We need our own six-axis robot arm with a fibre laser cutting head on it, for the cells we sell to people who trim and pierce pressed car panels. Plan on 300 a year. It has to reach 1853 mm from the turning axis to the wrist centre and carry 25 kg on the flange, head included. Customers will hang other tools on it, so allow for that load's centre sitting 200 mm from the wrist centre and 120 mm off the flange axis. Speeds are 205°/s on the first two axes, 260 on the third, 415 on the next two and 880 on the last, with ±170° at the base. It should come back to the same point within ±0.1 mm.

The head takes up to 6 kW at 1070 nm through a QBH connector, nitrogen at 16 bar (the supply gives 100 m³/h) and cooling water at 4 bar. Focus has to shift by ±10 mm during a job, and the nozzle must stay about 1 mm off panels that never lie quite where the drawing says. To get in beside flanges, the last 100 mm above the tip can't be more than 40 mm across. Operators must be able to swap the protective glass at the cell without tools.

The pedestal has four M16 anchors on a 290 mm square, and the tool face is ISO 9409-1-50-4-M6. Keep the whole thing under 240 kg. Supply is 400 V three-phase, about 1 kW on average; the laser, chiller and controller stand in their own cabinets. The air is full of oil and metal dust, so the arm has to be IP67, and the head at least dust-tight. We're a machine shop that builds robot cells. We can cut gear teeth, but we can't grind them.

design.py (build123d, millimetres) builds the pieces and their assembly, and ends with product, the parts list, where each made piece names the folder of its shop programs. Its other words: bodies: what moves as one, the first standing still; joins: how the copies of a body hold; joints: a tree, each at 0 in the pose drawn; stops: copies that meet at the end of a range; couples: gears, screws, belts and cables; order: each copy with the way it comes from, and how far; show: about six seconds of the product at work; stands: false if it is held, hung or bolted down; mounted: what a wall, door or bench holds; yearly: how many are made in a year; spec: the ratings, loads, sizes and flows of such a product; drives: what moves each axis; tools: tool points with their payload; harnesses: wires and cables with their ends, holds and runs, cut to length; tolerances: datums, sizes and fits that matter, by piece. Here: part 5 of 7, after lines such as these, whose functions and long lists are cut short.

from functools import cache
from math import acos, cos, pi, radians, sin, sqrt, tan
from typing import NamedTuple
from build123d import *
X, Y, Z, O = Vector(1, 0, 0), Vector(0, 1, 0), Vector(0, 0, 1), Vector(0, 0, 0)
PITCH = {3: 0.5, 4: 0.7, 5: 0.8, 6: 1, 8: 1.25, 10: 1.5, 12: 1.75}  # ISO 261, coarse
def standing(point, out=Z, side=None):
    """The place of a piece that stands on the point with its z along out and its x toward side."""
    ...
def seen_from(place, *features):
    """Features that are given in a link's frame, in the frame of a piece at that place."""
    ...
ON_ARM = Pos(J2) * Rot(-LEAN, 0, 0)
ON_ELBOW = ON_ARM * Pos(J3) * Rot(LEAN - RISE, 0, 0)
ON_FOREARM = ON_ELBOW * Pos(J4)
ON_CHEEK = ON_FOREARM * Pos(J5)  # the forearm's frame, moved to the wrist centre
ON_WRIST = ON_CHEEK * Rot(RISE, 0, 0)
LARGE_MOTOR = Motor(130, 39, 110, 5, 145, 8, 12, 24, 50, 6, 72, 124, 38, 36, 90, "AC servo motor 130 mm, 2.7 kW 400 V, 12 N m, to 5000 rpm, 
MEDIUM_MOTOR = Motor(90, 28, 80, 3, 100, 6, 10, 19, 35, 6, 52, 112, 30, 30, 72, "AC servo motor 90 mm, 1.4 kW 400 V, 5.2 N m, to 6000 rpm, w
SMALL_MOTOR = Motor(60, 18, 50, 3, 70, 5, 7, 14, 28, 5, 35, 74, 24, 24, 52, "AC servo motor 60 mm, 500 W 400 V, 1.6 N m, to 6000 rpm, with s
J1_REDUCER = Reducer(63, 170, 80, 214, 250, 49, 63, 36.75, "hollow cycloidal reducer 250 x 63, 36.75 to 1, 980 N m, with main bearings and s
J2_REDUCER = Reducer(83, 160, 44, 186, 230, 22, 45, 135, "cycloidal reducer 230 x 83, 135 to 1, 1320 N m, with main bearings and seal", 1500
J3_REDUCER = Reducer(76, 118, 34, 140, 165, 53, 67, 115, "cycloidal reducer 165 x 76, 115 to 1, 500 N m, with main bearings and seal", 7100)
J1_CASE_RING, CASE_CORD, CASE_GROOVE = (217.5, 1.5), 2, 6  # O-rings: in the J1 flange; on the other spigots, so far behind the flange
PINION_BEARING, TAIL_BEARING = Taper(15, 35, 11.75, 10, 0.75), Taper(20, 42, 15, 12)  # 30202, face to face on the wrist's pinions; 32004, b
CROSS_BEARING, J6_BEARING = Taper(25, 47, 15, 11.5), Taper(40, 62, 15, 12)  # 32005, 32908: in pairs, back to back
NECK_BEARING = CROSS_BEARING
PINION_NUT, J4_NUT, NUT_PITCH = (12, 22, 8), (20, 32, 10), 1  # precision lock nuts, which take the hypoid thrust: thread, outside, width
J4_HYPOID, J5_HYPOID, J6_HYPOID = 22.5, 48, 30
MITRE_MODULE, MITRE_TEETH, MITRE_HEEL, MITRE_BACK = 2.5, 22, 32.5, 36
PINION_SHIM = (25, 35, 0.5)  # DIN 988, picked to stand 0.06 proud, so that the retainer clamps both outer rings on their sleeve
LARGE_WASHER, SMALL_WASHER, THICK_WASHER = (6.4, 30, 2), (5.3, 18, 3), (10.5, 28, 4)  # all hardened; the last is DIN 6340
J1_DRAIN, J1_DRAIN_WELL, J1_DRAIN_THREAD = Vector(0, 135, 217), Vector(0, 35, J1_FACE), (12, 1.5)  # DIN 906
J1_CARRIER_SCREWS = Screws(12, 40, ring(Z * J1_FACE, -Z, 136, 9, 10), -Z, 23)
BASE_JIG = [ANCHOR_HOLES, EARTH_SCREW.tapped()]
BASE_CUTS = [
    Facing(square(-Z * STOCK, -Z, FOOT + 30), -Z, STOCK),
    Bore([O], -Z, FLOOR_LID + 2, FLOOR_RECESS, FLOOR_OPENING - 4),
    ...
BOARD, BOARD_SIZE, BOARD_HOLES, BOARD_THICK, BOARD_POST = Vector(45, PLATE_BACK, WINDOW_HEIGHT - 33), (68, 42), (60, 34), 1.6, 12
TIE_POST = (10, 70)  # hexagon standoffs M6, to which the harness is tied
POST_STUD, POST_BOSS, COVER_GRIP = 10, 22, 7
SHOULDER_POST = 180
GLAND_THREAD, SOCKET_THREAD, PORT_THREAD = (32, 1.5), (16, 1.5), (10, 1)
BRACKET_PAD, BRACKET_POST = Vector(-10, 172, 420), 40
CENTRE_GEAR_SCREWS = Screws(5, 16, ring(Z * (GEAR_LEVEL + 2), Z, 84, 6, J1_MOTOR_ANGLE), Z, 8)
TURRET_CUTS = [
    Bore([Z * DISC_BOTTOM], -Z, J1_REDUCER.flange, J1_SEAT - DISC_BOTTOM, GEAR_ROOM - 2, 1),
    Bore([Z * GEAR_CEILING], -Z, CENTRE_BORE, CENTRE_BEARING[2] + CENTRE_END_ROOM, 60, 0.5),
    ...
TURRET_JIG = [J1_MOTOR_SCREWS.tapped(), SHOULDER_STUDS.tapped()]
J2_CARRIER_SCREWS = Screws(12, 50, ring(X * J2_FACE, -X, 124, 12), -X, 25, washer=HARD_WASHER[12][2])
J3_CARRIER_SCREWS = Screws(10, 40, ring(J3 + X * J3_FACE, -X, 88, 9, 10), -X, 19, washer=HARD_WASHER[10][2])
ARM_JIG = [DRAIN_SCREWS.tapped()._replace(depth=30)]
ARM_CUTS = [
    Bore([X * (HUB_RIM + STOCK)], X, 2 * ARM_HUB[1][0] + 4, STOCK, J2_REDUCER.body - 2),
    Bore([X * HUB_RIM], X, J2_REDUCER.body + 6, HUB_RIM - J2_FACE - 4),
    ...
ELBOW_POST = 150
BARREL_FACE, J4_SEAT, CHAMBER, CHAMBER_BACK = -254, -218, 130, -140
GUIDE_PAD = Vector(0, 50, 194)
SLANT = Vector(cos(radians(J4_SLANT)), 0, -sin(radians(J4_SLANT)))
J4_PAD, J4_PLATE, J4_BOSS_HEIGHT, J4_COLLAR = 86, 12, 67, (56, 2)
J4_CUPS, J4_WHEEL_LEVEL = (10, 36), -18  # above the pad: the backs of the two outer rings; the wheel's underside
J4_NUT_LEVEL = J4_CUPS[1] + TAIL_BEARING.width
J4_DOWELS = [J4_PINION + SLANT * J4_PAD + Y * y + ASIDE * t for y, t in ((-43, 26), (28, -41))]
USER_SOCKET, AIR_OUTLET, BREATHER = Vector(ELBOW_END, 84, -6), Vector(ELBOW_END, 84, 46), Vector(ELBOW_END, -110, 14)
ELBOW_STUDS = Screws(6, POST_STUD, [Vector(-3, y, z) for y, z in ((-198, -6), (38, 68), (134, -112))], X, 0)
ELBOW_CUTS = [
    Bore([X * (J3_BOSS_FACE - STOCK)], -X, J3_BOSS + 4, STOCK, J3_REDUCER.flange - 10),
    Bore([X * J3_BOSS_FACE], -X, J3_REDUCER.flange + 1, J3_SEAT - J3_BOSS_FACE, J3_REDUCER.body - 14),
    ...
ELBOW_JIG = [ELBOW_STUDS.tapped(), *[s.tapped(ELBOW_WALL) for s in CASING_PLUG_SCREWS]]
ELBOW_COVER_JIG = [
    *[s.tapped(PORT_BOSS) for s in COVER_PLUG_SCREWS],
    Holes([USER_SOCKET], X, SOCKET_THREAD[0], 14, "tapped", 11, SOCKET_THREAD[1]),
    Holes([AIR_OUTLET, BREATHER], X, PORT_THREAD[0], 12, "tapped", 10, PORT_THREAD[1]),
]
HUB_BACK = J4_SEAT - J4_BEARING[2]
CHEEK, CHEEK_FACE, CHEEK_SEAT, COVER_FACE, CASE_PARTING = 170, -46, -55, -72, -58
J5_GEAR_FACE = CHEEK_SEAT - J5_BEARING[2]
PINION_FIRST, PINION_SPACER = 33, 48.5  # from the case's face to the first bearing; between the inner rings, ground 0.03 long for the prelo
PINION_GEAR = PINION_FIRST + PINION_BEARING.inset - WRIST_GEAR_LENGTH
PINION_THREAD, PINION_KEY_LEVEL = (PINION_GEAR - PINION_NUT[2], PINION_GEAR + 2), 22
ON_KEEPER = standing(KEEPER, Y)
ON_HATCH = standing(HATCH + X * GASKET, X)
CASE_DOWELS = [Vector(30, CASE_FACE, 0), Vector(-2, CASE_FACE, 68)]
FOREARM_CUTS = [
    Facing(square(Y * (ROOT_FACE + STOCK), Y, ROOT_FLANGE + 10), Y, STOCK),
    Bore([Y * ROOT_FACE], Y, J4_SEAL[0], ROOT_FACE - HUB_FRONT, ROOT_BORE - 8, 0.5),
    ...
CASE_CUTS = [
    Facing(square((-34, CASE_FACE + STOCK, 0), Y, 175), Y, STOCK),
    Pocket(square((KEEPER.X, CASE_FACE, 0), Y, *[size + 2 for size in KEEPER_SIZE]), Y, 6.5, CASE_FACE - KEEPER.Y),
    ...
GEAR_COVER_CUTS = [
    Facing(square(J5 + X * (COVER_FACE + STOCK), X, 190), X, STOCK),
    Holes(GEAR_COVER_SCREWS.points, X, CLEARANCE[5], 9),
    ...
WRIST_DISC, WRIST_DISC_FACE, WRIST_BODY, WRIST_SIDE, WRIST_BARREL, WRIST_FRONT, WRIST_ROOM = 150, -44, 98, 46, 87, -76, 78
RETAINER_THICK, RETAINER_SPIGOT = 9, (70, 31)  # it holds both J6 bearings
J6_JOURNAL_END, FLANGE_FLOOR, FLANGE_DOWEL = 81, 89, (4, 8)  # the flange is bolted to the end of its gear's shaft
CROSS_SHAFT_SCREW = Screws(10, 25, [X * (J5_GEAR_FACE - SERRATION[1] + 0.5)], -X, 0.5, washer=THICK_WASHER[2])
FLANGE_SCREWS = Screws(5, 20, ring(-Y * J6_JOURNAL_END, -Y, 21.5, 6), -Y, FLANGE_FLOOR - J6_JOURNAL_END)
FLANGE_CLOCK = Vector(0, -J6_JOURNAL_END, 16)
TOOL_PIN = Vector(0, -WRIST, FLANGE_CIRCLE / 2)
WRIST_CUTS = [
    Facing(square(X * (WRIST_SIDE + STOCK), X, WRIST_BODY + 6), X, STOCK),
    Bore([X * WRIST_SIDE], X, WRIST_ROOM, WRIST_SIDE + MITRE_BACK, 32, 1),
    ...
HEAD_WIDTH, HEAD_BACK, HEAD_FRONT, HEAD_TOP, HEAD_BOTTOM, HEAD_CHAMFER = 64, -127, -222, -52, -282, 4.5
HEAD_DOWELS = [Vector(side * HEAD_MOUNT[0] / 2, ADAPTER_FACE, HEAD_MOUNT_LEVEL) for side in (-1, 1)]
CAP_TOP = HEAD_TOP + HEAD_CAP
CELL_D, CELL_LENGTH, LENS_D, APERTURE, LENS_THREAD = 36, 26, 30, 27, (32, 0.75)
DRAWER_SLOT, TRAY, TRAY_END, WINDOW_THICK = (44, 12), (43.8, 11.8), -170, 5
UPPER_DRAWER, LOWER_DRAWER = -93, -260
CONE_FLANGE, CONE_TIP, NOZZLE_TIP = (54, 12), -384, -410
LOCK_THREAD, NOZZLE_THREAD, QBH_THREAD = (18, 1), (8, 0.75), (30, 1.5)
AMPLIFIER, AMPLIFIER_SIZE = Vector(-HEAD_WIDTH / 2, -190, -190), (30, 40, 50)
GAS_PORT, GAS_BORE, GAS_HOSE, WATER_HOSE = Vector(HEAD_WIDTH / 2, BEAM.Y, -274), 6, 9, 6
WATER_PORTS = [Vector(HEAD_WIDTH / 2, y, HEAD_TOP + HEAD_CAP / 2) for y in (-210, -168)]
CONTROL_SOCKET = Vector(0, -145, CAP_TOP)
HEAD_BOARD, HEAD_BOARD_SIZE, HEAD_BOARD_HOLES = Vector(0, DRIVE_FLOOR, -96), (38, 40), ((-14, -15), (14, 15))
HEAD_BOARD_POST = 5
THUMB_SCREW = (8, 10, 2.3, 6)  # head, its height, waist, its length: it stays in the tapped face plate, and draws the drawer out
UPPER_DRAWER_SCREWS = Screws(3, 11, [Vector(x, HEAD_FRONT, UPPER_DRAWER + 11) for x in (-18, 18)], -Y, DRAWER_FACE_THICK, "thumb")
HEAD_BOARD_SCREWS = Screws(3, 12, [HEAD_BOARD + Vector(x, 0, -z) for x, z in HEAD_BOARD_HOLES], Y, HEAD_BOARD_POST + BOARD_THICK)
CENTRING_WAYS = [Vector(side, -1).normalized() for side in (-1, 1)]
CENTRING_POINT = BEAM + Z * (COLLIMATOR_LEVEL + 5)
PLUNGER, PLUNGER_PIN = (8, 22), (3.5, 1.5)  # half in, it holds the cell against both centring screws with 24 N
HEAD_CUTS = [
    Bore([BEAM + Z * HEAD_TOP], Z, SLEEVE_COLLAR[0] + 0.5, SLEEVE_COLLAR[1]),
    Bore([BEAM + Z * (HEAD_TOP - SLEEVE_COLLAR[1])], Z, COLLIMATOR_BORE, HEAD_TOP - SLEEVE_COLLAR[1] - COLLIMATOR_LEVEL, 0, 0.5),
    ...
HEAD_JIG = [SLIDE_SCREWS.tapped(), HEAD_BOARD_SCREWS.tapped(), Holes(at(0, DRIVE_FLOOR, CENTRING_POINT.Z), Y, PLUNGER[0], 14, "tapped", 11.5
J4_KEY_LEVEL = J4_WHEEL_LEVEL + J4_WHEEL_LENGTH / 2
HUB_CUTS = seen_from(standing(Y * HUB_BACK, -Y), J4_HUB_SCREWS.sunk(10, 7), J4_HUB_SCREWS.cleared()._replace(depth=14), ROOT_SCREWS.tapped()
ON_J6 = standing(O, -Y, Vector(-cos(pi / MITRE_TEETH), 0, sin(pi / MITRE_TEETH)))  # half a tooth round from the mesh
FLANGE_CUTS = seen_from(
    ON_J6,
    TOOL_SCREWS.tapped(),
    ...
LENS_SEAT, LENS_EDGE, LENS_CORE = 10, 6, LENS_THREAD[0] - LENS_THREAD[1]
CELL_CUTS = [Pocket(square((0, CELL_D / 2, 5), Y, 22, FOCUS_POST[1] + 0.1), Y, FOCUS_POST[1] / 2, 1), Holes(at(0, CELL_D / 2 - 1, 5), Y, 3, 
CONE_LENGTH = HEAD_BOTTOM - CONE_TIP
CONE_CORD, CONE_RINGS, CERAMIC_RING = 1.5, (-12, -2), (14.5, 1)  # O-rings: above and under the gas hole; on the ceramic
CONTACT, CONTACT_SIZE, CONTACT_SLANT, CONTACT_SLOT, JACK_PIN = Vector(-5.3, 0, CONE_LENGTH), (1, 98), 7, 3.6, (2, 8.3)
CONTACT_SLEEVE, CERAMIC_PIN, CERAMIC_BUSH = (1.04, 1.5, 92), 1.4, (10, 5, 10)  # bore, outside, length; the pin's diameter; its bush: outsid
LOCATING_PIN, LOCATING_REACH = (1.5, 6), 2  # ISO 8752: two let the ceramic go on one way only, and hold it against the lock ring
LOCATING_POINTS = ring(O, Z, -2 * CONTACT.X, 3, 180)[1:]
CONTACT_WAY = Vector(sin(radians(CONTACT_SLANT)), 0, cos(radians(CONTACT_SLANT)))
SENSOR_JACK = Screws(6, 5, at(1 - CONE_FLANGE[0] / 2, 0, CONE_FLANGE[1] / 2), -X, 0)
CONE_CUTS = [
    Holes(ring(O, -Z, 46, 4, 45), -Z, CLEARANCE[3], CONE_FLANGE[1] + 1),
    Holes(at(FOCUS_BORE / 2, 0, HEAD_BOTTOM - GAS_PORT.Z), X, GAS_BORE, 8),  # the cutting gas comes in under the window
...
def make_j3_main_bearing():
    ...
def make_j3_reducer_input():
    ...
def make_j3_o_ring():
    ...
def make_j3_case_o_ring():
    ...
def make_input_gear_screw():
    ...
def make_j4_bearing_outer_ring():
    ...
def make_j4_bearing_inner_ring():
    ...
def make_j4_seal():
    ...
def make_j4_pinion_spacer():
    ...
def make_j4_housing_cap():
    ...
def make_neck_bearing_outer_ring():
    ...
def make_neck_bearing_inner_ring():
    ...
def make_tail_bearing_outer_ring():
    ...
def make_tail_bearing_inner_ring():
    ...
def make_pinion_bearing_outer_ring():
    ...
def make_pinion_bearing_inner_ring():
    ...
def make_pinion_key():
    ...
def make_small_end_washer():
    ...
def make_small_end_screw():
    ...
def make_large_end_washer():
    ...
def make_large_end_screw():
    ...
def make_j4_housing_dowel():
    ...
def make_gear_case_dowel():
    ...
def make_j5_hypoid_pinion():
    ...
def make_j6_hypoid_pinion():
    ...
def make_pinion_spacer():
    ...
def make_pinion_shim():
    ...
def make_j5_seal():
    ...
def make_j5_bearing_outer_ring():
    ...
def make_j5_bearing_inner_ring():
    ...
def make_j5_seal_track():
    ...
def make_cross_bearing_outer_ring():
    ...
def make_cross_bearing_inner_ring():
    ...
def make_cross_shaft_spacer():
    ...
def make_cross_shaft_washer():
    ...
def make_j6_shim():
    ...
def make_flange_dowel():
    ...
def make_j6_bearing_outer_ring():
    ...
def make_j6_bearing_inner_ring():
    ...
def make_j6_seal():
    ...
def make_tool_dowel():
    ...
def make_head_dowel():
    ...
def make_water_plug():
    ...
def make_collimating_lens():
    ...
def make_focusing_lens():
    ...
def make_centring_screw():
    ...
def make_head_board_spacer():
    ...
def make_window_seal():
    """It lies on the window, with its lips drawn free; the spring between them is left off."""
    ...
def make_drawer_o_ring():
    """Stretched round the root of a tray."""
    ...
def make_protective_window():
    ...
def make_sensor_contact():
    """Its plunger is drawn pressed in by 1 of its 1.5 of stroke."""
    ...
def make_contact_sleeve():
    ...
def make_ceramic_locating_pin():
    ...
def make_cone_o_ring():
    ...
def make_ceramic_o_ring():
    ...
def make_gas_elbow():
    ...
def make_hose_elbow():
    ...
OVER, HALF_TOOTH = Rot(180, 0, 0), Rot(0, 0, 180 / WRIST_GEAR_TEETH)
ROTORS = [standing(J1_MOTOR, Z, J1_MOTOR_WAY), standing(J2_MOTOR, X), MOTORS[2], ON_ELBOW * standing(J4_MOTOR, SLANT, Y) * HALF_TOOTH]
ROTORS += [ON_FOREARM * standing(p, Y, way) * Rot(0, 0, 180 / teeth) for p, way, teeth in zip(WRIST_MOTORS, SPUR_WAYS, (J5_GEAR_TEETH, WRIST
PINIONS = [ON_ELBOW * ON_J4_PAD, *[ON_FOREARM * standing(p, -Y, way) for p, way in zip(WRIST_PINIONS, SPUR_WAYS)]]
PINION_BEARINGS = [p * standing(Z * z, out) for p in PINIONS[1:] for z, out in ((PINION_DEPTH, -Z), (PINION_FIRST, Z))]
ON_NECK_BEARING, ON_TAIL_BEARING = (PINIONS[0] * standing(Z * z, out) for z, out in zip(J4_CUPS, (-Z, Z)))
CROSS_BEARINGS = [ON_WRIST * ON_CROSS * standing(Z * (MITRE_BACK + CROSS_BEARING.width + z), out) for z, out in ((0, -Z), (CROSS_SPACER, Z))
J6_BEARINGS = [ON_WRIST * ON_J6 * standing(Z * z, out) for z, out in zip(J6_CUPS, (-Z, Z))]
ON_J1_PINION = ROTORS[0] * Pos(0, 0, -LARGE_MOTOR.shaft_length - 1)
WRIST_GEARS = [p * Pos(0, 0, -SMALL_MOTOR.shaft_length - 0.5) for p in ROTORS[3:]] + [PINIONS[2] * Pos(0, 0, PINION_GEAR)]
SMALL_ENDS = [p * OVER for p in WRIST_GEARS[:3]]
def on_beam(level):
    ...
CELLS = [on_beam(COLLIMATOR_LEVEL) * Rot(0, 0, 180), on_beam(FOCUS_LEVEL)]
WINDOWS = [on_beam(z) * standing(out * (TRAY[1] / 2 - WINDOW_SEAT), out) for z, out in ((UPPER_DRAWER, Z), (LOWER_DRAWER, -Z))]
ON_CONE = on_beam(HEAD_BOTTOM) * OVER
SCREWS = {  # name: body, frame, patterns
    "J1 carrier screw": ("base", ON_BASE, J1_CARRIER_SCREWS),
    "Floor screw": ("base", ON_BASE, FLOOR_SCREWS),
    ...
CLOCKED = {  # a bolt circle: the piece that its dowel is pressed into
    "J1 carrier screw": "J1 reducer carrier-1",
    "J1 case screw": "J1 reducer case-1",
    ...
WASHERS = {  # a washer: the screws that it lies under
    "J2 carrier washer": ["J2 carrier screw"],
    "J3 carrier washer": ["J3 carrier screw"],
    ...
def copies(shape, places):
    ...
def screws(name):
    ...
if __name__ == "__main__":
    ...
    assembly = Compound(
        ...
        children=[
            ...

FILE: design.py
            ON_ARM * ON_CABLE_COVER * make_cable_cover(),  # Cable cover-1
            ON_ELBOW * ON_J3 * make_j3_reducer_case(),  # J3 reducer case-1
            ON_ARM * ON_J3_CARRIER * make_j3_reducer_carrier(),  # J3 reducer carrier-1
            ON_ARM * ON_J3_CARRIER * make_j3_cycloid_discs(),  # J3 cycloid discs-1
            *copies(make_j3_main_bearing(), [ON_ELBOW * ON_J3 * Pos(0, 0, z) for z in main_bearing_levels(J3_REDUCER)]),  # J3 main bearing
            ON_ELBOW * ON_J3 * make_j3_reducer_input(),  # J3 reducer input-1
            ON_ELBOW * ON_J3 * make_j3_o_ring(),  # J3 O-ring-1
            ON_ELBOW * ON_J3 * in_groove(CASE_CORD, J3_REDUCER.flange_to + CASE_GROOVE) * make_j3_case_o_ring(),  # J3 case O-ring-1
            *copies(make_input_gear_screw(), [place * Pos(0, 0, -m.shaft_length - 4) * OVER for place, m in zip(ROTORS[1:], (LARGE_MOTOR, MEDIUM_MOTOR))]),  # Input gear screw, thread lock
            ON_ELBOW * make_elbow_casing(),  # Elbow casing-1
            ON_ELBOW * make_elbow_seal(),  # Elbow cover seal-1
            *copies(make_elbow_cover_post(), [ON_ELBOW * foot for foot in ELBOW_STUDS.feet()]),  # Elbow cover post
            ON_ELBOW * make_elbow_cover(),  # Elbow cover-1
            ON_ELBOW * standing(USER_SOCKET, X) * make_user_socket(),  # User socket-1
            ON_ELBOW * standing(USER_SOCKET + X * 5, X) * make_socket_cap(),  # Socket cap-1
            ON_ELBOW * standing(AIR_OUTLET, X) * make_air_outlet(),  # Air outlet-1
            ON_ELBOW * standing(BREATHER, X) * make_breather(),  # Breather vent-1
            ON_ELBOW * Pos(GUIDE_PAD) * make_line_guide(),  # Line guide-1
            ON_ELBOW * Pos(RING_FOOT) * make_guide_ring(),  # Guide ring-1
            ON_FOREARM * ON_J4_BEARING * make_j4_bearing_outer_ring(),  # J4 bearing outer ring-1
            ON_FOREARM * ON_J4_BEARING * make_j4_bearing_inner_ring(),  # J4 bearing inner ring-1
            ON_FOREARM * standing(Y * (BARREL_FACE + 2), Y) * make_j4_seal(),  # J4 seal-1
            ON_FOREARM * ON_J4_RING * make_j4_ring_gear(),  # J4 ring gear-1
            PINIONS[0] * make_j4_hypoid_pinion(),  # J4 hypoid pinion-1
            PINIONS[0] * Pos(0, 0, J4_WHEEL_LEVEL) * make_j4_wheel(),  # J4 wheel-1
            PINIONS[0] * make_j4_pinion_housing(),  # J4 pinion housing-1
            PINIONS[0] * Pos(0, 0, J4_CUPS[0]) * make_j4_pinion_spacer(),  # J4 pinion spacer-1
            PINIONS[0] * Pos(0, 0, J4_BOSS_HEIGHT - 6.5) * make_j4_housing_cap(),  # J4 housing cap-1
            ON_NECK_BEARING * make_neck_bearing_outer_ring(),  # Neck bearing outer ring-1
            ON_NECK_BEARING * make_neck_bearing_inner_ring(),  # Neck bearing inner ring-1
            ON_TAIL_BEARING * make_tail_bearing_outer_ring(),  # Tail bearing outer ring-1
            ON_TAIL_BEARING * make_tail_bearing_inner_ring(),  # Tail bearing inner ring-1
            PINIONS[0] * Pos(0, 0, J4_NUT_LEVEL) * make_j4_lock_nut(),  # J4 lock nut-1
            *copies(make_pinion_lock_nut(), [p * Pos(0, 0, PINION_GEAR) * OVER for p in PINIONS[1:]]),  # Pinion lock nut
            PINIONS[1] * Pos(0, 0, PINION_GEAR) * make_j5_wheel(),  # J5 wheel-1
            *copies(make_pinion_bearing_outer_ring(), PINION_BEARINGS),  # Pinion bearing outer ring
            *copies(make_pinion_bearing_inner_ring(), PINION_BEARINGS),  # Pinion bearing inner ring
            *copies(make_pinion_key(), [PINIONS[0] * Pos((NECK_BEARING.bore - SMALL_MOTOR.shaft) / 2, 0, J4_KEY_LEVEL), *[p * Pos(0, 0, PINION_KEY_LEVEL) for p in PINIONS[1:]]]),  # Pinion key
            *copies(make_wrist_gear(), WRIST_GEARS[:1] + WRIST_GEARS[2:]),  # Wrist gear
            WRIST_GEARS[1] * make_j5_motor_gear(),  # J5 motor gear-1
            *copies(make_small_end_washer(), SMALL_ENDS),  # Small end washer
            *copies(make_small_end_screw(), [p * Pos(0, 0, SMALL_WASHER[2]) for p in SMALL_ENDS]),  # Small end screw, thread lock
            ON_J1_PINION * OVER * make_large_end_washer(),  # Large end washer-1

            ON_J1_PINION * OVER * Pos(0, 0, LARGE_WASHER[2]) * make_large_end_screw(),  # Large end screw, thread lock-1
            ON_FOREARM * standing(Y * HUB_BACK, -Y) * make_forearm_hub(),  # Forearm hub-1
            ON_FOREARM * make_forearm(),  # Forearm-1
            ON_FOREARM * ON_HATCH * make_hatch_gasket(),  # Hatch gasket-1
            ON_FOREARM * ON_HATCH * make_forearm_cover(),  # Forearm cover-1
            ON_FOREARM * ON_MOTOR_PLATE * make_motor_plate(),  # Motor plate-1
            ON_FOREARM * make_wrist_gear_case(),  # Wrist gear case-1
            ON_FOREARM * make_wrist_gear_cover(),  # Wrist gear cover-1
            *copies(make_j4_housing_dowel(), [ON_ELBOW * standing(p - SLANT * 9, SLANT) for p in J4_DOWELS]),  # J4 housing dowel
            *copies(make_gear_case_dowel(), [ON_FOREARM * standing(p - Y * 8, Y) for p in CASE_DOWELS]),  # Gear case dowel
            PINIONS[1] * make_j5_hypoid_pinion(),  # J5 hypoid pinion-1
            PINIONS[2] * make_j6_hypoid_pinion(),  # J6 hypoid pinion-1
            *copies(make_bearing_sleeve(), [p * Pos(0, 0, PINION_FIRST + PINION_BEARING.cup) for p in PINIONS[1:]]),  # Bearing sleeve
            *copies(make_pinion_spacer(), [p * Pos(0, 0, PINION_FIRST + PINION_BEARING.width) for p in PINIONS[1:]]),  # Pinion spacer
            *copies(make_pinion_shim(), [p * Pos(0, 0, PINION_FIRST - PINION_SHIM[2]) for p in PINIONS[1:]]),  # Pinion shim
            ON_FOREARM * ON_KEEPER * make_pinion_retainer(),  # Pinion retainer-1
            ON_CHEEK * standing(X * (CHEEK_FACE - 1), -X) * make_j5_seal(),  # J5 seal-1
            ON_CHEEK * ON_J5_BEARING * make_j5_bearing_outer_ring(),  # J5 bearing outer ring-1
            ON_WRIST * ON_J5_BEARING * make_j5_bearing_inner_ring(),  # J5 bearing inner ring-1
            ON_WRIST * ON_J5_RING * make_j5_ring_gear(),  # J5 ring gear-1
            ON_WRIST * make_wrist_housing(),  # Wrist housing-1
            ON_WRIST * standing(X * WRIST_DISC_FACE, -X) * make_j5_seal_track(),  # J5 seal track-1
            ON_WRIST * standing(X * WRIST_SIDE, X) * make_wrist_cap(),  # Wrist cap-1
            *copies(make_cross_bearing_outer_ring(), CROSS_BEARINGS),  # Cross bearing outer ring
            *copies(make_cross_bearing_inner_ring(), CROSS_BEARINGS),  # Cross bearing inner ring
            ON_WRIST * ON_CROSS * Pos(0, 0, MITRE_BACK + CROSS_BEARING.width) * make_cross_shaft_spacer(),  # Cross shaft spacer-1
            ON_WRIST * ON_CROSS * make_cross_shaft_gear(),  # Cross shaft gear-1
            ON_WRIST * ON_CROSS * Pos(0, 0, -J5_GEAR_FACE) * make_j6_ring_gear(),  # J6 ring gear-1
            ON_WRIST * CROSS_SHAFT_SCREW.places()[0] * make_cross_shaft_washer(),  # Cross shaft washer-1
            ON_WRIST * ON_J6 * make_flange_gear(),  # Flange gear-1
            *copies(make_j6_bearing_outer_ring(), J6_BEARINGS),  # J6 bearing outer ring
            *copies(make_j6_bearing_inner_ring(), J6_BEARINGS),  # J6 bearing inner ring
            ON_WRIST * standing(Y * WRIST_FRONT, -Y) * make_bearing_retainer(),  # Bearing retainer-1
            ON_WRIST * standing(Y * (WRIST_FRONT - RETAINER_THICK), Y) * make_j6_seal(),  # J6 seal-1
            J6_BEARINGS[1] * Pos(0, 0, J6_BEARING.width) * make_j6_shim(),  # J6 shim-1
            ON_WRIST * standing(FLANGE_CLOCK + Y * FLANGE_DOWEL[1] / 2, -Y) * make_flange_dowel(),  # Flange dowel-1
            ON_WRIST * ON_J6 * make_tool_flange(),  # Tool flange-1
            ON_WRIST * standing(TOOL_PIN + Y * 8, -Y) * make_tool_dowel(),  # Tool dowel-1
            ON_WRIST * ON_ADAPTER * make_head_adapter(),  # Head adapter-1
            *copies(make_head_dowel(), [ON_WRIST * standing(p + Y * 9, -Y) for p in HEAD_DOWELS]),  # Head dowel
            ON_WRIST * ON_BACK_PLATE * make_head_back_plate(),  # Head back plate-1
            ON_WRIST * make_head_body(),  # Head body-1
            ON_WRIST * ON_HEAD_CAP * make_head_cap(),  # Head cap-1
            ON_WRIST * standing(WATER_PLUG, -Y) * make_water_plug(),  # Water plug-1
            ON_WRIST * Pos(CONTROL_SOCKET) * make_round_socket(),  # Round socket-1
            on_beam(CAP_TOP) * make_fibre_socket(),  # Fibre socket-1
            on_beam(CAP_TOP) * make_fibre_plug(),  # Fibre plug-1
            *copies(make_lens_cell(), CELLS),  # Lens cell
            CELLS[0] * Pos(0, 0, LENS_SEAT + LENS_EDGE) * OVER * make_collimating_lens(),  # Collimating lens-1
            CELLS[1] * Pos(0, 0, LENS_SEAT) * make_focusing_lens(),  # Focusing lens-1
            *copies(make_lens_ring(), [p * Pos(0, 0, LENS_SEAT + LENS_EDGE) for p in CELLS]),  # Lens ring
            *copies(make_centring_screw(), [ON_WRIST * standing(CENTRING_POINT + way * (CELL_D / 2 + 25), way) for way in CENTRING_WAYS]),  # Centring screw
            ON_WRIST * standing(CENTRING_POINT + Y * (CELL_D / 2 + PLUNGER_PIN[1] + PLUNGER[1]), Y) * make_centring_plunger(),  # Centring plunger-1
            ON_WRIST * ON_SLIDE * make_focus_slide(),  # Focus slide-1
            ON_WRIST * ON_SLIDE * make_focus_table(),  # Focus table-1
            *copies(make_head_board_spacer(), [ON_WRIST * standing(p, Y) for p in HEAD_BOARD_SCREWS.points]),  # Head board spacer
            ON_WRIST * standing(HEAD_BOARD + Y * HEAD_BOARD_POST, Y) * make_head_board(),  # Head board-1
            on_beam(UPPER_DRAWER) * make_upper_drawer(),  # Upper drawer-1
            on_beam(LOWER_DRAWER) * make_lower_drawer(),  # Lower drawer-1
            *copies(make_drawer_o_ring(), [on_beam(UPPER_DRAWER), on_beam(LOWER_DRAWER)]),  # Drawer O-ring
            on_beam(HEAD_TOP) * OVER * make_seal_sleeve(),  # Seal sleeve-1
            *copies(make_window_seal(), [p * Pos(0, 0, WINDOW_THICK) for p in WINDOWS]),  # Window seal
            *copies(make_protective_window(), WINDOWS),  # Protective window
            ON_CONE * make_sensor_cone(),  # Sensor cone-1
            ON_CONE * SENSOR_JACK.places()[0] * make_sensor_jack(),  # Sensor jack-1
            ON_CONE * standing(CONTACT, -CONTACT_WAY) * make_sensor_contact(),  # Sensor contact-1
            ON_CONE * standing(CONTACT - CONTACT_WAY * 0.3, -CONTACT_WAY) * make_contact_sleeve(),  # Contact sleeve-1
            *copies(make_ceramic_locating_pin(), [ON_CONE * standing(p + Z * (CONE_LENGTH + LOCATING_REACH), -Z) for p in LOCATING_POINTS]),  # Ceramic locating pin
            *copies(make_cone_o_ring(), [ON_CONE * in_groove(CONE_CORD, z) for z in CONE_RINGS]),  # Cone O-ring
            on_beam(CONE_TIP) * OVER * make_ceramic_o_ring(),  # Ceramic O-ring-1
            on_beam(CONE_TIP) * OVER * make_ceramic_ring(),  # Ceramic ring-1
            on_beam(CONE_TIP) * OVER * make_ceramic_contact(),  # Ceramic contact-1
            on_beam(CONE_TIP) * OVER * make_lock_ring(),  # Lock ring-1
            on_beam(CONE_TIP - CERAMIC_LENGTH) * OVER * make_nozzle(),  # Nozzle-1
            ON_WRIST * standing(AMPLIFIER, -X) * make_height_amplifier(),  # Height amplifier-1
            ON_WRIST * standing(GAS_PORT, X, Z) * make_gas_elbow(),  # Gas elbow-1
            *copies(make_hose_elbow(), [ON_WRIST * standing(p, X, Z) for p in WATER_PORTS]),  # Hose elbow
            *screws("J1 carrier screw"),  # J1 carrier screw
            *screws("Floor screw"),  # Floor screw
            *screws("Plate screw"),  # Plate screw
            *screws("Socket screw"),  # Socket screw
            *screws("Battery box screw"),  # Battery box screw
            *screws("Battery lid screw"),  # Battery lid screw
            *screws("Board post screw"),  # Board post screw
            *screws("Board screw"),  # Board screw
            *screws("Earth screw"),  # Earth screw
            *screws("Earth terminal screw"),  # Earth terminal screw
            *screws("Base post screw"),  # Base post screw
            *screws("J1 case screw"),  # J1 case screw
            *screws("Centre gear screw"),  # Centre gear screw
            *screws("J1 motor screw"),  # J1 motor screw
            *screws("J2 case screw"),  # J2 case screw
            *screws("J2 motor screw"),  # J2 motor screw
            *screws("Turret post screw"),  # Turret post screw
            *screws("Turret grease screw"),  # Turret grease screw
            *screws("Shoulder cover screw"),  # Shoulder cover screw
            *screws("Shelf screw"),  # Shelf screw
            *screws("Shoulder plug screw"),  # Shoulder plug screw
            *screws("Bracket screw"),  # Bracket screw
            *screws("J2 carrier screw"),  # J2 carrier screw
            *screws("J3 carrier screw"),  # J3 carrier screw
            *screws("Drain screw"),  # Drain screw
            *screws("Hub lid screw"),  # Hub lid screw
            *screws("Arm plug screw"),  # Arm plug screw
            *screws("Clamp screw"),  # Clamp screw
            *screws("Cable cover screw"),  # Cable cover screw
            *screws("J3 case screw"),  # J3 case screw
            *screws("J3 motor screw"),  # J3 motor screw
            *screws("J4 bearing screw"),  # J4 bearing screw
            *screws("J4 housing screw"),  # J4 housing screw
            *screws("J4 motor screw"),  # J4 motor screw
            *screws("Guide screw"),  # Guide screw
            *screws("Guide ring screw"),  # Guide ring screw
            *screws("Elbow post screw"),  # Elbow post screw
            *screws("Elbow grease screw"),  # Elbow grease screw
            *screws("Elbow cover screw"),  # Elbow cover screw
            *screws("Cover plug screw"),  # Cover plug screw
            *screws("Casing plug screw"),  # Casing plug screw
            *screws("J4 hub screw"),  # J4 hub screw
            *screws("J4 ring screw"),  # J4 ring screw
            *screws("Forearm root screw"),  # Forearm root screw
            *screws("Gear case screw"),  # Gear case screw
            *screws("Motor plate screw"),  # Motor plate screw
            *screws("Pinion retainer screw"),  # Pinion retainer screw
            *screws("Wrist motor screw"),  # Wrist motor screw
            *screws("Forearm cover screw"),  # Forearm cover screw
            *screws("Forearm post screw"),  # Forearm post screw
            *screws("J5 bearing screw"),  # J5 bearing screw
            *screws("Gear cover screw"),  # Gear cover screw
            *screws("Wrist grease screw"),  # Wrist grease screw
            *screws("J5 hub screw"),  # J5 hub screw
            *screws("Wrist cap screw"),  # Wrist cap screw
            *screws("Retainer screw"),  # Retainer screw
            *screws("J6 drain screw"),  # J6 drain screw
            *screws("Cross shaft screw"),  # Cross shaft screw
            *screws("Flange screw"),  # Flange screw
            *screws("Tool screw"),  # Tool screw
            *screws("Head screw"),  # Head screw
            *screws("Back plate screw"),  # Back plate screw
            *screws("Head cap screw"),  # Head cap screw
            *screws("Cone screw"),  # Cone screw
            *screws("Upper drawer screw"),  # Upper drawer screw
            *screws("Lower drawer screw"),  # Lower drawer screw
            *screws("Amplifier screw"),  # Amplifier screw
            *screws("Slide screw"),  # Slide screw
            *screws("Head board screw"),  # Head board screw
            *screws("Focus screw"),  # Focus screw
        ]
    )


# ---------------------------------------------------------------- Pieces and bodies

YELLOW, GREY, RUBBER, STEEL, DARK = "#f4dd1e paint", "#666763 paint", "black rubber", "ground steel", "grey steel"
BLACK, SILVER, GREEN = "#1c1c1e anodised aluminium", "#e6e5e0 anodised aluminium", "#58b060 anodised aluminium"
CAST_ALLOY, BAR_ALLOY, GEAR_STEEL = "aluminium A356", "aluminium 6061-T6", "alloy steel 42CrMo4"
J4_SET, J5_SET, J6_SET = (f"hypoid reducer gear set, {ratio} to 1, case hardened and lapped" for ratio in (J4_HYPOID, J5_HYPOID, J6_HYPOID))
J5_SET += ", rated 75 N m, peak 200 N m"
QBH = "QBH fibre connector 6 kW, socket and plug"
CERAMIC = "ceramic nozzle holder M8 x 0.75 with contact pin and two locating holes"
MITRE_SET = "mitre gear set on its shafts, module 2.5, 22 teeth, case hardened and lapped"
FOCUS_UNIT = "motorised slide with stepper, home switch and self-locking lead screw, 24 mm stroke, 24 V 0.6 A, 40 N"
GASKET_SPACER = {"bought": "spacer washer 5.3 x 10 x 2", "grams": 1, "material": "stainless steel", "finish": "stainless steel"}
PINION_END = thread(PINION_NUT[0], NUT_PITCH, *[Z * z for z in PINION_THREAD])


def made(material, finish, features=(), *turned_threads):
    return {"material": material, "finish": finish, "threads": threads(features) + list(turned_threads)}


def bought(name, grams, material="steel", finish=STEEL, *its_threads):
    return {"bought": name, "grams": grams, "material": material, "finish": finish, "threads": list(its_threads)}


def rubber(name, grams):
    return bought(name, grams, "rubber", RUBBER)


def part_of(unit, share, finish=STEEL, *its_threads):
    """A part of a motor or reducer, with its share of the unit's mass."""
    return bought(unit.name, round(unit.grams * share), "alloy steel", finish, *its_threads)


def shaft_end(m):
    return thread(m.end_screw, PITCH[m.end_screw], -Z * m.shaft_length, Z * (15.5 - m.shaft_length), False)


def bodies_of(*names):
    """The body of each copy of these screws."""
    return [SCREWS[name][0] for name in names for pattern in SCREWS[name][2:] for _ in pattern.points]


def standoff(length, grams):
    return bought(f"hexagon standoff M6 x {length}, male and female", grams, "steel", "zinc steel", thread(6, 1, -Z * POST_STUD, O), thread(6, 1, Z * length, Z * (length - 14), False))


DRAWER_SCREW = bought("captive knurled thumb screw M3 x 11, head 8 x 10", 3, "stainless steel", "stainless steel", thread(3, PITCH[3], -Z * UPPER_DRAWER_SCREWS.length, -Z * THUMB_SCREW[3]))
PIECES = {  # name: what it is, then the body of each copy
    "Base": (made("ductile iron", GREY, BASE_CUTS + BASE_JIG), "base"),
    "Floor gasket": (made("foam", RUBBER), "base"),
    "Floor lid": (made("steel DC01", "zinc steel"), "base"),
    "Plate gasket": (made("foam", RUBBER), "base"),
    "Connector plate": (made("mild steel S235", "zinc steel", PLATE_JIG), "base"),
    "Power socket": (bought("heavy-duty bulkhead socket 24B, six crimp modules of 3 poles 40 A and 4 poles 10 A, 690 V, with flange gasket", 480, "aluminium", "grey paint"), "base"),
    "Signal socket": (bought("heavy-duty bulkhead socket 10B, two crimp modules of 17 poles and one air module, with flange gasket", 300, "aluminium", "grey paint"), "base"),
    "Battery box": (bought("panel battery box for 4 C cells, 6 V, with leads and flange gasket", 70, "ABS", "black plastic", thread(4, PITCH[4], Z * 8, Z * -2, False)), "base"),
    "Battery cell": (bought("alkaline cell LR14, 1.5 V", 67, "steel", "black paint"), *["base"] * 4),
    "Battery lid": (bought("lid for battery box, with contact bridges and gasket", 12, "ABS", "black plastic"), "base"),
    "Board post": (bought("hexagon standoff M3 x 12", 2, "brass", "nickel", thread(3, PITCH[3], O, Z * BOARD_POST, False)), *["base"] * 4),
    "Encoder board": (made("FR4", "green plastic"), "base"),
    "Tie post": (bought("hexagon standoff M6 x 70", 42, "steel", "zinc steel", *[thread(6, 1, Z * a, Z * b, False) for a, b in ((0, 14), (TIE_POST[1], TIE_POST[1] - 14))]), "base", "turret", "elbow", "forearm"),
    "Stop pin": (made("structural steel S355", "blackened steel"), "base"),
    "Stop buffer": (bought("urethane sleeve 19.3 x 24 x 12, 95 Shore A", 2, "polyurethane rubber", RUBBER), "base"),
    "J1 drain plug": (bought("taper screw plug DIN906 M12x1.5, coated with sealant", 7, "steel", "zinc steel", thread(*J1_DRAIN_THREAD, Z * -10, O)), "base"),
    "Link dowel": ({"bought": "ISO2338 6x16"}, *[SCREWS[name][0] for name in CLOCKED]),
    "Floor spacer": (GASKET_SPACER, *["base"] * 8),
    "Plate spacer": (GASKET_SPACER, *["base"] * 6),
    "Hatch spacer": (GASKET_SPACER, *["forearm"] * 6),
    "Board post washer": ({"bought": "NYLON M3"}, *["base"] * 4),
    "Post screw washer": (bought("bonded seal M6, 6.7 x 11 x 1, nitrile, 400 bar", 0.4, "steel", "zinc steel"), *bodies_of(*WASHERS["Post screw washer"])),
    "Grease screw washer": (bought("bonded seal M8, 8.7 x 14 x 1, nitrile, 400 bar", 0.6, "steel", "zinc steel"), *bodies_of(*WASHERS["Grease screw washer"])),
    "Earth washer": ({"bought": "ISO7089 M6"}, "base"),
    "J2 carrier washer": (bought("thick washer 13 x 26 x 5, hardened to 45 HRC", 16), *bodies_of("J2 carrier screw")),
    "J3 carrier washer": (bought("thick washer 10.5 x 21 x 4, hardened to 45 HRC", 8), *bodies_of("J3 carrier screw")),
    "Forearm root washer": (bought("thick washer 8.4 x 16 x 3, hardened to 45 HRC", 3.4), *bodies_of("Forearm root screw")),
    "J5 hub washer": (bought("washer 5.3 x 10 x 1, hardened to 45 HRC", 0.44), *bodies_of("J5 hub screw")),
    "Cable tube": (made("steel C45", "blackened steel"), "base", "forearm"),
    "Tube liner": (made("acetal (POM)", "white plastic"), "base", "base", "forearm", "forearm"),
    "J1 reducer case": (part_of(J1_REDUCER, 0.27, "black paint"), "turret"),
    "J1 reducer carrier": (part_of(J1_REDUCER, 0.35, STEEL, *threads(blind_threads(J1_CARRIER_SCREWS, ON_J1))), "base"),
    "J1 cycloid discs": (part_of(J1_REDUCER, 0.19, DARK), "base"),
    "J1 main bearing": (part_of(J1_REDUCER, 0.06), "turret", "turret"),
    "J1 reducer input": (part_of(J1_REDUCER, 0.07, STEEL, *threads(blind_threads(CENTRE_GEAR_SCREWS, ON_J1))), "J1 input"),
    "J1 O-ring": (rubber("O-ring 93 x 3, NBR", 3), "base"),
    "J1 case O-ring": (rubber("O-ring 216 x 1.5, NBR", 2), "turret"),
    "Centre gear": (made(GEAR_STEEL, STEEL), "J1 input"),
    "Centre bearing inner ring": (bought("deep groove ball bearing 61812, 60 x 78 x 10, static 11.4 kN", 55, "bearing steel"), "J1 input"),
    "Centre bearing outer ring": (bought("deep groove ball bearing 61812, 60 x 78 x 10, static 11.4 kN", 49, "bearing steel"), "turret"),
    "Tube seal": (rubber("rotary shaft seal 50 x 72 x 8, FKM", 38), "turret", "elbow"),
    "Turret": (made("ductile iron", YELLOW, TURRET_CUTS + TURRET_JIG), "turret"),
    "Eye bolt": (bought("eye bolt M10, 230 kg, painted", 90, "steel", YELLOW, thread(10, PITCH[10], Z * -17, O)), "turret"),
    "Short stop pin": (made("alloy steel 42CrMo4", "blackened steel"), "turret", "turret", "elbow"),
    "Short stop buffer": (bought("urethane sleeve 27.3 x 36 x 20, 95 Shore A", 10, "polyurethane rubber", RUBBER), "turret", "turret", "elbow"),
    "Conduit gland": (bought("cable gland M32 x 1.5 with conduit grip", 30, "PA6", "dark grey plastic", thread(*GLAND_THREAD, Z * -9, O)), "turret", "elbow"),
    "Shoulder cover seal": (bought("closed-cell EPDM foam strip 8 x 3, self-adhesive, 1.3 m, mitres and ends bonded", 5, "foam", RUBBER), "turret"),
    "Shoulder cover post": (standoff(SHOULDER_POST, 122), *["turret"] * 3),
    "Shelf spacer": (GASKET_SPACER, "turret", "turret"),
    "Shoulder cover": (made(CAST_ALLOY, YELLOW), "turret"),
    "Bracket post": (standoff(BRACKET_POST, 26), *["turret"] * 4),
    "Line bracket": (made("aluminium 5052-H32", "#a5a79b paint"), "turret"),
    "Large motor housing": (part_of(LARGE_MOTOR, 0.16, "black paint"), "turret", "turret"),
    "Large motor stator": (part_of(LARGE_MOTOR, 0.38, "copper"), "turret", "turret"),
    "Large motor rotor": (part_of(LARGE_MOTOR, 0.23, STEEL, shaft_end(LARGE_MOTOR)), "J1 rotor", "J2 rotor"),
    "Large motor bearing": (part_of(LARGE_MOTOR, 0.015), *["turret"] * 4),
    "Large motor brake": (part_of(LARGE_MOTOR, 0.17, "black paint"), "turret", "turret"),
    "Large motor encoder": (part_of(LARGE_MOTOR, 0.03, "#c8201c plastic"), "turret", "turret"),
    "Large motor O-ring": (rubber("O-ring 114 x 1.5, NBR", 1), "turret", "turret"),
    "Medium motor housing": (part_of(MEDIUM_MOTOR, 0.16, "black paint"), "elbow"),
    "Medium motor stator": (part_of(MEDIUM_MOTOR, 0.38, "copper"), "elbow"),
    "Medium motor rotor": (part_of(MEDIUM_MOTOR, 0.23, STEEL, shaft_end(MEDIUM_MOTOR)), "J3 rotor"),
    "Medium motor bearing": (part_of(MEDIUM_MOTOR, 0.015), "elbow", "elbow"),
    "Medium motor brake": (part_of(MEDIUM_MOTOR, 0.17, "black paint"), "elbow"),
    "Medium motor encoder": (part_of(MEDIUM_MOTOR, 0.03, "#c8201c plastic"), "elbow"),
    "Medium motor O-ring": (rubber("O-ring 84 x 1.5, NBR", 1), "elbow"),
    "Small motor housing": (part_of(SMALL_MOTOR, 0.16, "black paint"), "elbow", "forearm", "forearm"),
    "Small motor stator": (part_of(SMALL_MOTOR, 0.38, "copper"), "elbow", "forearm", "forearm"),
    "Small motor rotor": (part_of(SMALL_MOTOR, 0.23, STEEL, shaft_end(SMALL_MOTOR)), "J4 rotor", "J5 rotor", "J6 rotor"),
    "Small motor bearing": (part_of(SMALL_MOTOR, 0.015), "elbow", "elbow", "forearm", "forearm", "forearm", "forearm"),
    "Small motor brake": (part_of(SMALL_MOTOR, 0.17, "black paint"), "elbow", "forearm", "forearm"),
    "Small motor encoder": (part_of(SMALL_MOTOR, 0.03, "#c8201c plastic"), "elbow", "forearm", "forearm"),
    "Small motor O-ring": (rubber("O-ring 54 x 1.5, NBR", 1), "elbow", "forearm", "forearm"),
    "J1 pinion": (made(GEAR_STEEL, STEEL), "J1 rotor"),
    "J2 reducer case": (part_of(J2_REDUCER, 0.25, "black paint"), "turret"),
    "J2 reducer carrier": (part_of(J2_REDUCER, 0.43, STEEL, *threads(blind_threads(J2_CARRIER_SCREWS, ON_J2_CARRIER))), "upper arm"),
    "J2 cycloid discs": (part_of(J2_REDUCER, 0.17, DARK), "upper arm"),
    "J2 main bearing": (part_of(J2_REDUCER, 0.04), "turret", "turret"),
    "J2 reducer input": (part_of(J2_REDUCER, 0.07), "J2 rotor"),
    "J2 O-ring": (rubber("O-ring 57 x 3, NBR", 2), "upper arm"),
    "J2 case O-ring": (rubber("O-ring 182 x 2, NBR", 2), "turret"),
    "Upper arm": (made(CAST_ALLOY, YELLOW, ARM_CUTS + ARM_JIG), "upper arm"),
    "Hub lid": (made("steel DC01", YELLOW), "upper arm"),
    "Core plug": (rubber("sealing cap 40 x 6, NBR", 9), *["upper arm"] * 3),
    "Cable clamp": (made(BAR_ALLOY, "dark grey anodised aluminium", CLAMP_CUTS), "upper arm", "upper arm"),
    "Clamp pad": (rubber("self-adhesive rubber pad 22 x 20 x 6", 3), "upper arm", "upper arm"),
    "Cable cover": (made("steel DC01", YELLOW), "upper arm"),
    "J3 reducer case": (part_of(J3_REDUCER, 0.26, "black paint"), "elbow"),
    "J3 reducer carrier": (part_of(J3_REDUCER, 0.44, STEEL, *threads(blind_threads(J3_CARRIER_SCREWS, ON_J3_CARRIER))), "upper arm"),
    "J3 cycloid discs": (part_of(J3_REDUCER, 0.16, DARK), "upper arm"),
    "J3 main bearing": (part_of(J3_REDUCER, 0.04), "elbow", "elbow"),
    "J3 reducer input": (part_of(J3_REDUCER, 0.06), "J3 rotor"),
    "J3 O-ring": (rubber("O-ring 47 x 3, NBR", 1), "upper arm"),
    "J3 case O-ring": (rubber("O-ring 136 x 2, NBR", 2), "elbow"),
    "Input gear screw, thread lock": ({"bought": "ISO4762 M6x16"}, "J2 rotor", "J3 rotor"),
    "Elbow casing": (made(CAST_ALLOY, YELLOW, ELBOW_CUTS + ELBOW_JIG), "elbow"),
    "Elbow cover seal": (bought("closed-cell EPDM foam strip 8 x 3, self-adhesive, 1.2 m, ends bonded", 5, "foam", RUBBER), "elbow"),
    "Elbow cover post": (standoff(ELBOW_POST, 101), *["elbow"] * 3),
    "Elbow cover": (made(CAST_ALLOY, YELLOW, ELBOW_COVER_JIG), "elbow"),
    "User socket": (bought("M12 panel feed-through, 8 poles, 2 A, takes a plug on each side", 24, "brass", "nickel", thread(*SOCKET_THREAD, Z * -8, O)), "elbow"),
    "Round socket": (bought("M12 panel socket with leads, 8 poles, 2 A", 18, "brass", "nickel", thread(*SOCKET_THREAD, Z * -8, O)), "flange"),
    "Socket cap": (rubber("push-on cap for M12 socket", 5), "elbow"),
    "Air outlet": (bought("bulkhead push-in fitting M10 x 1, tube 6", 14, "brass", "black plastic", thread(*PORT_THREAD, Z * -14, O)), "elbow"),
    "Breather vent": (bought("membrane vent M10 x 1, IP67", 3, "PA6", "black plastic", thread(*PORT_THREAD, Z * -6, O)), "elbow"),
    "Line guide": (made("aluminium 5052-H32", "black paint"), "elbow"),
    "Guide ring": (bought("slide ring for robot dress packs, 52 mm bore", 95, "PA6", "black plastic", *threads(seen_from(Pos(RING_FOOT), RING_SCREWS.tapped()))), "elbow"),
    "J4 bearing outer ring": (bought("bolted crossed roller bearing 80 x 165 x 22, plain holes 5.5 in both rings, static 50.9 kN", 1450, "bearing steel"), "elbow"),
    "J4 bearing inner ring": (bought("bolted crossed roller bearing 80 x 165 x 22, plain holes 5.5 in both rings, static 50.9 kN", 1150, "bearing steel"), "forearm"),
    "J4 seal": (rubber("rotary shaft seal 150 x 165 x 8, FKM", 60), "elbow"),
    "J4 ring gear": (bought(J4_SET, 1850, "alloy steel", STEEL, *threads(j4_ring_threads())), "forearm"),
    "J4 hypoid pinion": (bought(J4_SET, 300, "alloy steel", DARK, thread(J4_NUT[0], NUT_PITCH, Z * (J4_NUT_LEVEL + J4_NUT[2]), Z * (J4_NUT_LEVEL - 2))), "J4 pinion"),
    "J4 wheel": (made(GEAR_STEEL, STEEL), "J4 pinion"),
    "J4 pinion housing": (made(BAR_ALLOY, "aluminium", J4_HOUSING_CUTS), "elbow"),
    "J4 pinion spacer": (bought("spacer sleeve 20 x 30 x 26, ground to suit", 79), "J4 pinion"),
    "J4 housing cap": (rubber("sealing cap 42 x 6, NBR", 9), "elbow"),
    "Neck bearing outer ring": (bought("taper roller bearing 32005, 25 x 47 x 15", 38, "bearing steel"), "elbow"),
    "Neck bearing inner ring": (bought("taper roller bearing 32005, 25 x 47 x 15", 75, "bearing steel"), "J4 pinion"),
    "Tail bearing outer ring": (bought("taper roller bearing 32004, 20 x 42 x 15", 34, "bearing steel"), "elbow"),
    "Tail bearing inner ring": (bought("taper roller bearing 32004, 20 x 42 x 15", 64, "bearing steel"), "J4 pinion"),
    "J4 lock nut": (bought("precision lock nut M20 x 1, 32 x 10, with locking pads", 35, "alloy steel", "blackened steel", thread(J4_NUT[0], NUT_PITCH, O, Z * J4_NUT[2], False)), "J4 pinion"),

    "Pinion lock nut": (bought("precision lock nut M12 x 1, 22 x 8, with locking pads", 15, "alloy steel", "blackened steel", thread(PINION_NUT[0], NUT_PITCH, O, Z * PINION_NUT[2], False)), "J5 pinion", "J6 pinion"),
    "J5 wheel": (made(GEAR_STEEL, STEEL), "J5 pinion"),
    "Pinion bearing outer ring": (bought("taper roller bearing 30202, 15 x 35 x 11.75", 16, "bearing steel"), "forearm", "forearm", "forearm", "forearm"),
    "Pinion bearing inner ring": (bought("taper roller bearing 30202, 15 x 35 x 11.75", 34, "bearing steel"), "J5 pinion", "J5 pinion", "J6 pinion", "J6 pinion"),
    "Pinion key": (bought("parallel key DIN 6885 A 5 x 5 x 12", 2), "J4 pinion", "J5 pinion", "J6 pinion"),
    "Wrist gear": (made(GEAR_STEEL, STEEL), "J4 rotor", "J6 rotor", "J6 pinion"),
    "J5 motor gear": (made(GEAR_STEEL, STEEL), "J5 rotor"),
    "Small end washer": (bought("thick washer 5.3 x 18 x 3, hardened to 45 HRC", 5), "J4 rotor", "J5 rotor", "J6 rotor"),
    "Small end screw, thread lock": ({"bought": "ISO7380 M5x16"}, "J4 rotor", "J5 rotor", "J6 rotor"),
    "Large end washer": (bought("large washer 6.4 x 30 x 2, hardened to 45 HRC", 10), "J1 rotor"),
    "Large end screw, thread lock": ({"bought": "ISO7380 M6x12"}, "J1 rotor"),
    "Forearm hub": (made("steel C45", "blackened steel", HUB_CUTS), "forearm"),
    "Forearm": (made(CAST_ALLOY, YELLOW, FOREARM_CUTS), "forearm"),
    "Hatch gasket": (made("foam", RUBBER), "forearm"),
    "Forearm cover": (made(CAST_ALLOY, YELLOW), "forearm"),
    "Motor plate": (made(BAR_ALLOY, YELLOW, MOTOR_PLATE_CUTS), "forearm"),
    "Wrist gear case": (made(CAST_ALLOY, YELLOW, CASE_CUTS), "forearm"),
    "Wrist gear cover": (made(CAST_ALLOY, YELLOW, GEAR_COVER_CUTS), "forearm"),
    "J4 housing dowel": ({"bought": "ISO2338 5x16"}, "elbow", "elbow"),
    "Gear case dowel": ({"bought": "ISO2338 5x24"}, "forearm", "forearm"),
    "J5 hypoid pinion": (bought(J5_SET, 180, "alloy steel", DARK, PINION_END), "J5 pinion"),
    "J6 hypoid pinion": (bought(J6_SET, 215, "alloy steel", DARK, PINION_END), "J6 pinion"),
    "Bearing sleeve": (made("steel C45", "blackened steel"), "forearm", "forearm"),
    "Pinion spacer": (bought("spacer sleeve 15 x 20 x 48.5, ground to suit", 51), "J5 pinion", "J6 pinion"),
    "Pinion shim": (bought("shim ring 25 x 35 x 0.5, steel, DIN 988", 2), "forearm", "forearm"),
    "Pinion retainer": (made("wear steel 450 HB", STEEL), "forearm"),
    "J5 seal": (rubber("rotary shaft seal 78 x 92 x 7, FKM", 26), "forearm"),
    "J5 bearing outer ring": (bought("bolted crossed roller bearing 55 x 120 x 15, plain holes 5.5 in both rings, static 29.5 kN", 600, "bearing steel"), "forearm"),
    "J5 bearing inner ring": (bought("bolted crossed roller bearing 55 x 120 x 15, plain holes 5.5 in both rings, static 29.5 kN", 400, "bearing steel"), "wrist"),
    "J5 ring gear": (bought(J5_SET, 570, "alloy steel", STEEL, *threads(J5_RING_THREADS)), "wrist"),
    "Wrist housing": (made(CAST_ALLOY, YELLOW, WRIST_CUTS), "wrist"),
    "J5 seal track": (bought("seal running ring 75 x 78 x 10, hardened and ground", 28, "stainless steel"), "wrist"),
    "Wrist cap": (made(BAR_ALLOY, BLACK), "wrist"),
    "Cross bearing outer ring": (bought("taper roller bearing 32005, 25 x 47 x 15", 38, "bearing steel"), "wrist", "wrist"),
    "Cross bearing inner ring": (bought("taper roller bearing 32005, 25 x 47 x 15", 75, "bearing steel"), "cross shaft", "cross shaft"),
    "Cross shaft spacer": (bought("spacer sleeve 25 x 30 x 4, ground to suit", 7), "cross shaft"),
    "Cross shaft gear": (bought(MITRE_SET, 370, "alloy steel", STEEL, *threads(blind_threads(CROSS_SHAFT_SCREW, ON_CROSS))), "cross shaft"),
    "J6 ring gear": (bought(J6_SET, 320, "alloy steel"), "cross shaft"),
    "Cross shaft washer": (bought("thick washer DIN 6340, 10.5 x 28 x 4, hardened", 16), "cross shaft"),
    "Flange gear": (bought(MITRE_SET, 670, "alloy steel", STEEL, *threads(blind_threads(FLANGE_SCREWS, ON_J6))), "flange"),
    "J6 bearing outer ring": (bought("taper roller bearing 32908, 40 x 62 x 15, static 47 kN", 55, "bearing steel"), "wrist", "wrist"),
    "J6 bearing inner ring": (bought("taper roller bearing 32908, 40 x 62 x 15, static 47 kN", 108, "bearing steel"), "flange", "flange"),
    "Bearing retainer": (made("steel C45", "blackened steel"), "wrist"),
    "J6 seal": (rubber("rotary shaft seal 52 x 65 x 7, FKM", 16), "wrist"),
    "J6 shim": (bought("shim ring 40 x 50 x 1, steel, DIN 988", 6), "flange"),
    "Flange dowel": ({"bought": "ISO2338 4x8"}, "flange"),
    "Tool flange": (made("alloy steel 42CrMo4", "blackened steel", FLANGE_CUTS), "flange"),
    "Tool dowel": ({"bought": "ISO2338 6x16"}, "flange"),
    "Head adapter": (made(BAR_ALLOY, BLACK, ADAPTER_CUTS), "flange"),
    "Head dowel": ({"bought": "ISO2338 5x16"}, "flange", "flange"),
    "Head back plate": (made(BAR_ALLOY, SILVER), "flange"),
    "Head body": (made(BAR_ALLOY, SILVER, HEAD_CUTS + HEAD_JIG), "flange"),
    "Head cap": (made(BAR_ALLOY, BLACK, HEAD_CAP_CUTS), "flange"),
    "Water plug": (bought("taper screw plug DIN906 M8x1, stainless steel, coated with sealant", 2.5, "stainless steel", "stainless steel", thread(*PLUG_THREAD, Z * -8, O)), "flange"),
    "Fibre socket": (bought(QBH, 420, "stainless steel", "stainless steel", thread(*QBH_THREAD, Z * -10, O)), "flange"),
    "Fibre plug": (bought(QBH, 380, "stainless steel", "grey steel"), "flange"),
    "Lens cell": (made(BAR_ALLOY, BLACK, CELL_CUTS, thread(*LENS_THREAD, Z * CELL_LENGTH, Z * (CELL_LENGTH - 8), False)), "flange", "focus lens"),
    "Collimating lens": (bought("fused silica lens 30, f 100, coated for 1070 nm", 10, "glass", "clear"), "flange"),
    "Focusing lens": (bought("fused silica lens 30, f 200, coated for 1070 nm", 10, "glass", "clear"), "focus lens"),
    "Lens ring": (bought("lens retaining ring M32 x 0.75 with a PTFE nose", 4, "PTFE", "black plastic", thread(*LENS_THREAD, Z * 4, Z * 8)), "flange", "focus lens"),
    "Centring screw": ({"bought": "ISO4026 M4x25"}, "flange", "flange"),
    "Centring plunger": (bought("spring plunger with pin, M8 x 22, 10 to 38 N", 6, "steel", "blackened steel", thread(PLUNGER[0], PITCH[PLUNGER[0]], -Z * PLUNGER[1], O)), "flange"),
    "Focus slide": (bought(FOCUS_UNIT, 150, "aluminium", BLACK), "flange"),
    "Focus table": (bought(FOCUS_UNIT, 20), "focus lens"),
    "Head board spacer": (bought("spacer sleeve 3.2 x 6 x 5", 1, "brass", "nickel"), "flange", "flange"),
    "Head board": (made("FR4", "green plastic"), "flange"),
    "Upper drawer": (made(BAR_ALLOY, GREEN), "flange"),
    "Upper drawer screw": (DRAWER_SCREW, "flange", "flange"),
    "Lower drawer": (made(BAR_ALLOY, GREEN), "flange"),
    "Lower drawer screw": (DRAWER_SCREW, "flange", "flange"),
    "Drawer O-ring": (rubber("O-ring 31 x 1, FKM", 0.2), "flange", "flange"),
    "Seal sleeve": (made(BAR_ALLOY, BLACK), "flange"),
    "Window seal": (bought("spring-energised PTFE face seal 26 x 31 x 2.7, for inside pressure, 100 bar", 1, "PTFE", "white plastic") | {"flexible": True}, "flange", "flange"),
    "Protective window": (bought("fused silica window 30 x 5, coated for 1070 nm", 8, "glass", "clear"), "flange", "flange"),
    "Sensor cone": (made("stainless steel 303", "stainless steel", CONE_CUTS, thread(*LOCK_THREAD, Z * CONE_LENGTH, Z * (CONE_LENGTH - 7))), "flange"),
    "Sensor jack": (bought("SMA jack with M6 stud and solder pin", 3, "brass", "brass", thread(6, PITCH[6], Z * -5, O)), "flange"),
    "Sensor contact": (bought("spring contact probe 1 x 98 with its solder tail, gold plated, 1.5 stroke, 1 N", 0.6, "brass", "brass"), "flange"),
    "Contact sleeve": (bought("alumina insulating tube 1 x 1.5, 92 long", 0.3, "ceramic", "white plastic"), "flange"),
    "Ceramic locating pin": (bought("spring pin ISO 8752, 1.5 x 6, stainless", 0.05, "stainless steel", "stainless steel"), "flange", "flange"),
    "Cone O-ring": (rubber("O-ring 34 x 1.5, FKM", 0.4), "flange", "flange"),
    "Ceramic O-ring": (rubber("O-ring 13.5 x 1, FKM", 0.1), "flange"),
    "Ceramic ring": (bought(CERAMIC, 4, "ceramic", "white plastic"), "flange"),
    "Ceramic contact": (bought(CERAMIC, 1, "brass", "brass", thread(*NOZZLE_THREAD, Z * CERAMIC_BUSH[2], Z * CERAMIC_BUSH[1], False)), "flange"),
    "Lock ring": (made("stainless steel 303", "stainless steel", [], thread(*LOCK_THREAD, Z * -6, Z, False)), "flange"),
    "Nozzle": (made("copper", "copper", [], thread(*NOZZLE_THREAD, Z * -6, O)), "flange"),
    "Height amplifier": (bought("capacitive height sensor amplifier, 12 V 1 W", 110, "aluminium", SILVER), "flange"),
    "Gas elbow": (bought("swivel elbow M10 x 1 with sealing ring and screwed ferrule for braided hose DN6, 100 bar", 34, "brass", "nickel", thread(*PORT_THREAD, Z * -5, O)), "flange"),
    "Hose elbow": (bought("swivel push-in elbow M10 x 1 with sealing ring, tube 6, 25 bar", 22, "brass", "nickel", thread(*PORT_THREAD, Z * -5, O)), "flange", "flange"),
}
PIECES |= {name: ({"bought": f"{s.standard} M{s.size}x{s.length}"}, *bodies_of(name)) for name, (_, _, s, *_) in SCREWS.items() if name not in PIECES}


def each(*names):
    """All copies of these pieces; a name with its number stands for itself."""
    return [copy for name in names for copy in ([f"{name}-{k}" for k in range(1, len(PIECES[name]))] if name in PIECES else [name])]


def point(frame, *xyz):
    return [round(v, 3) for v in (frame * Pos(*xyz)).position]
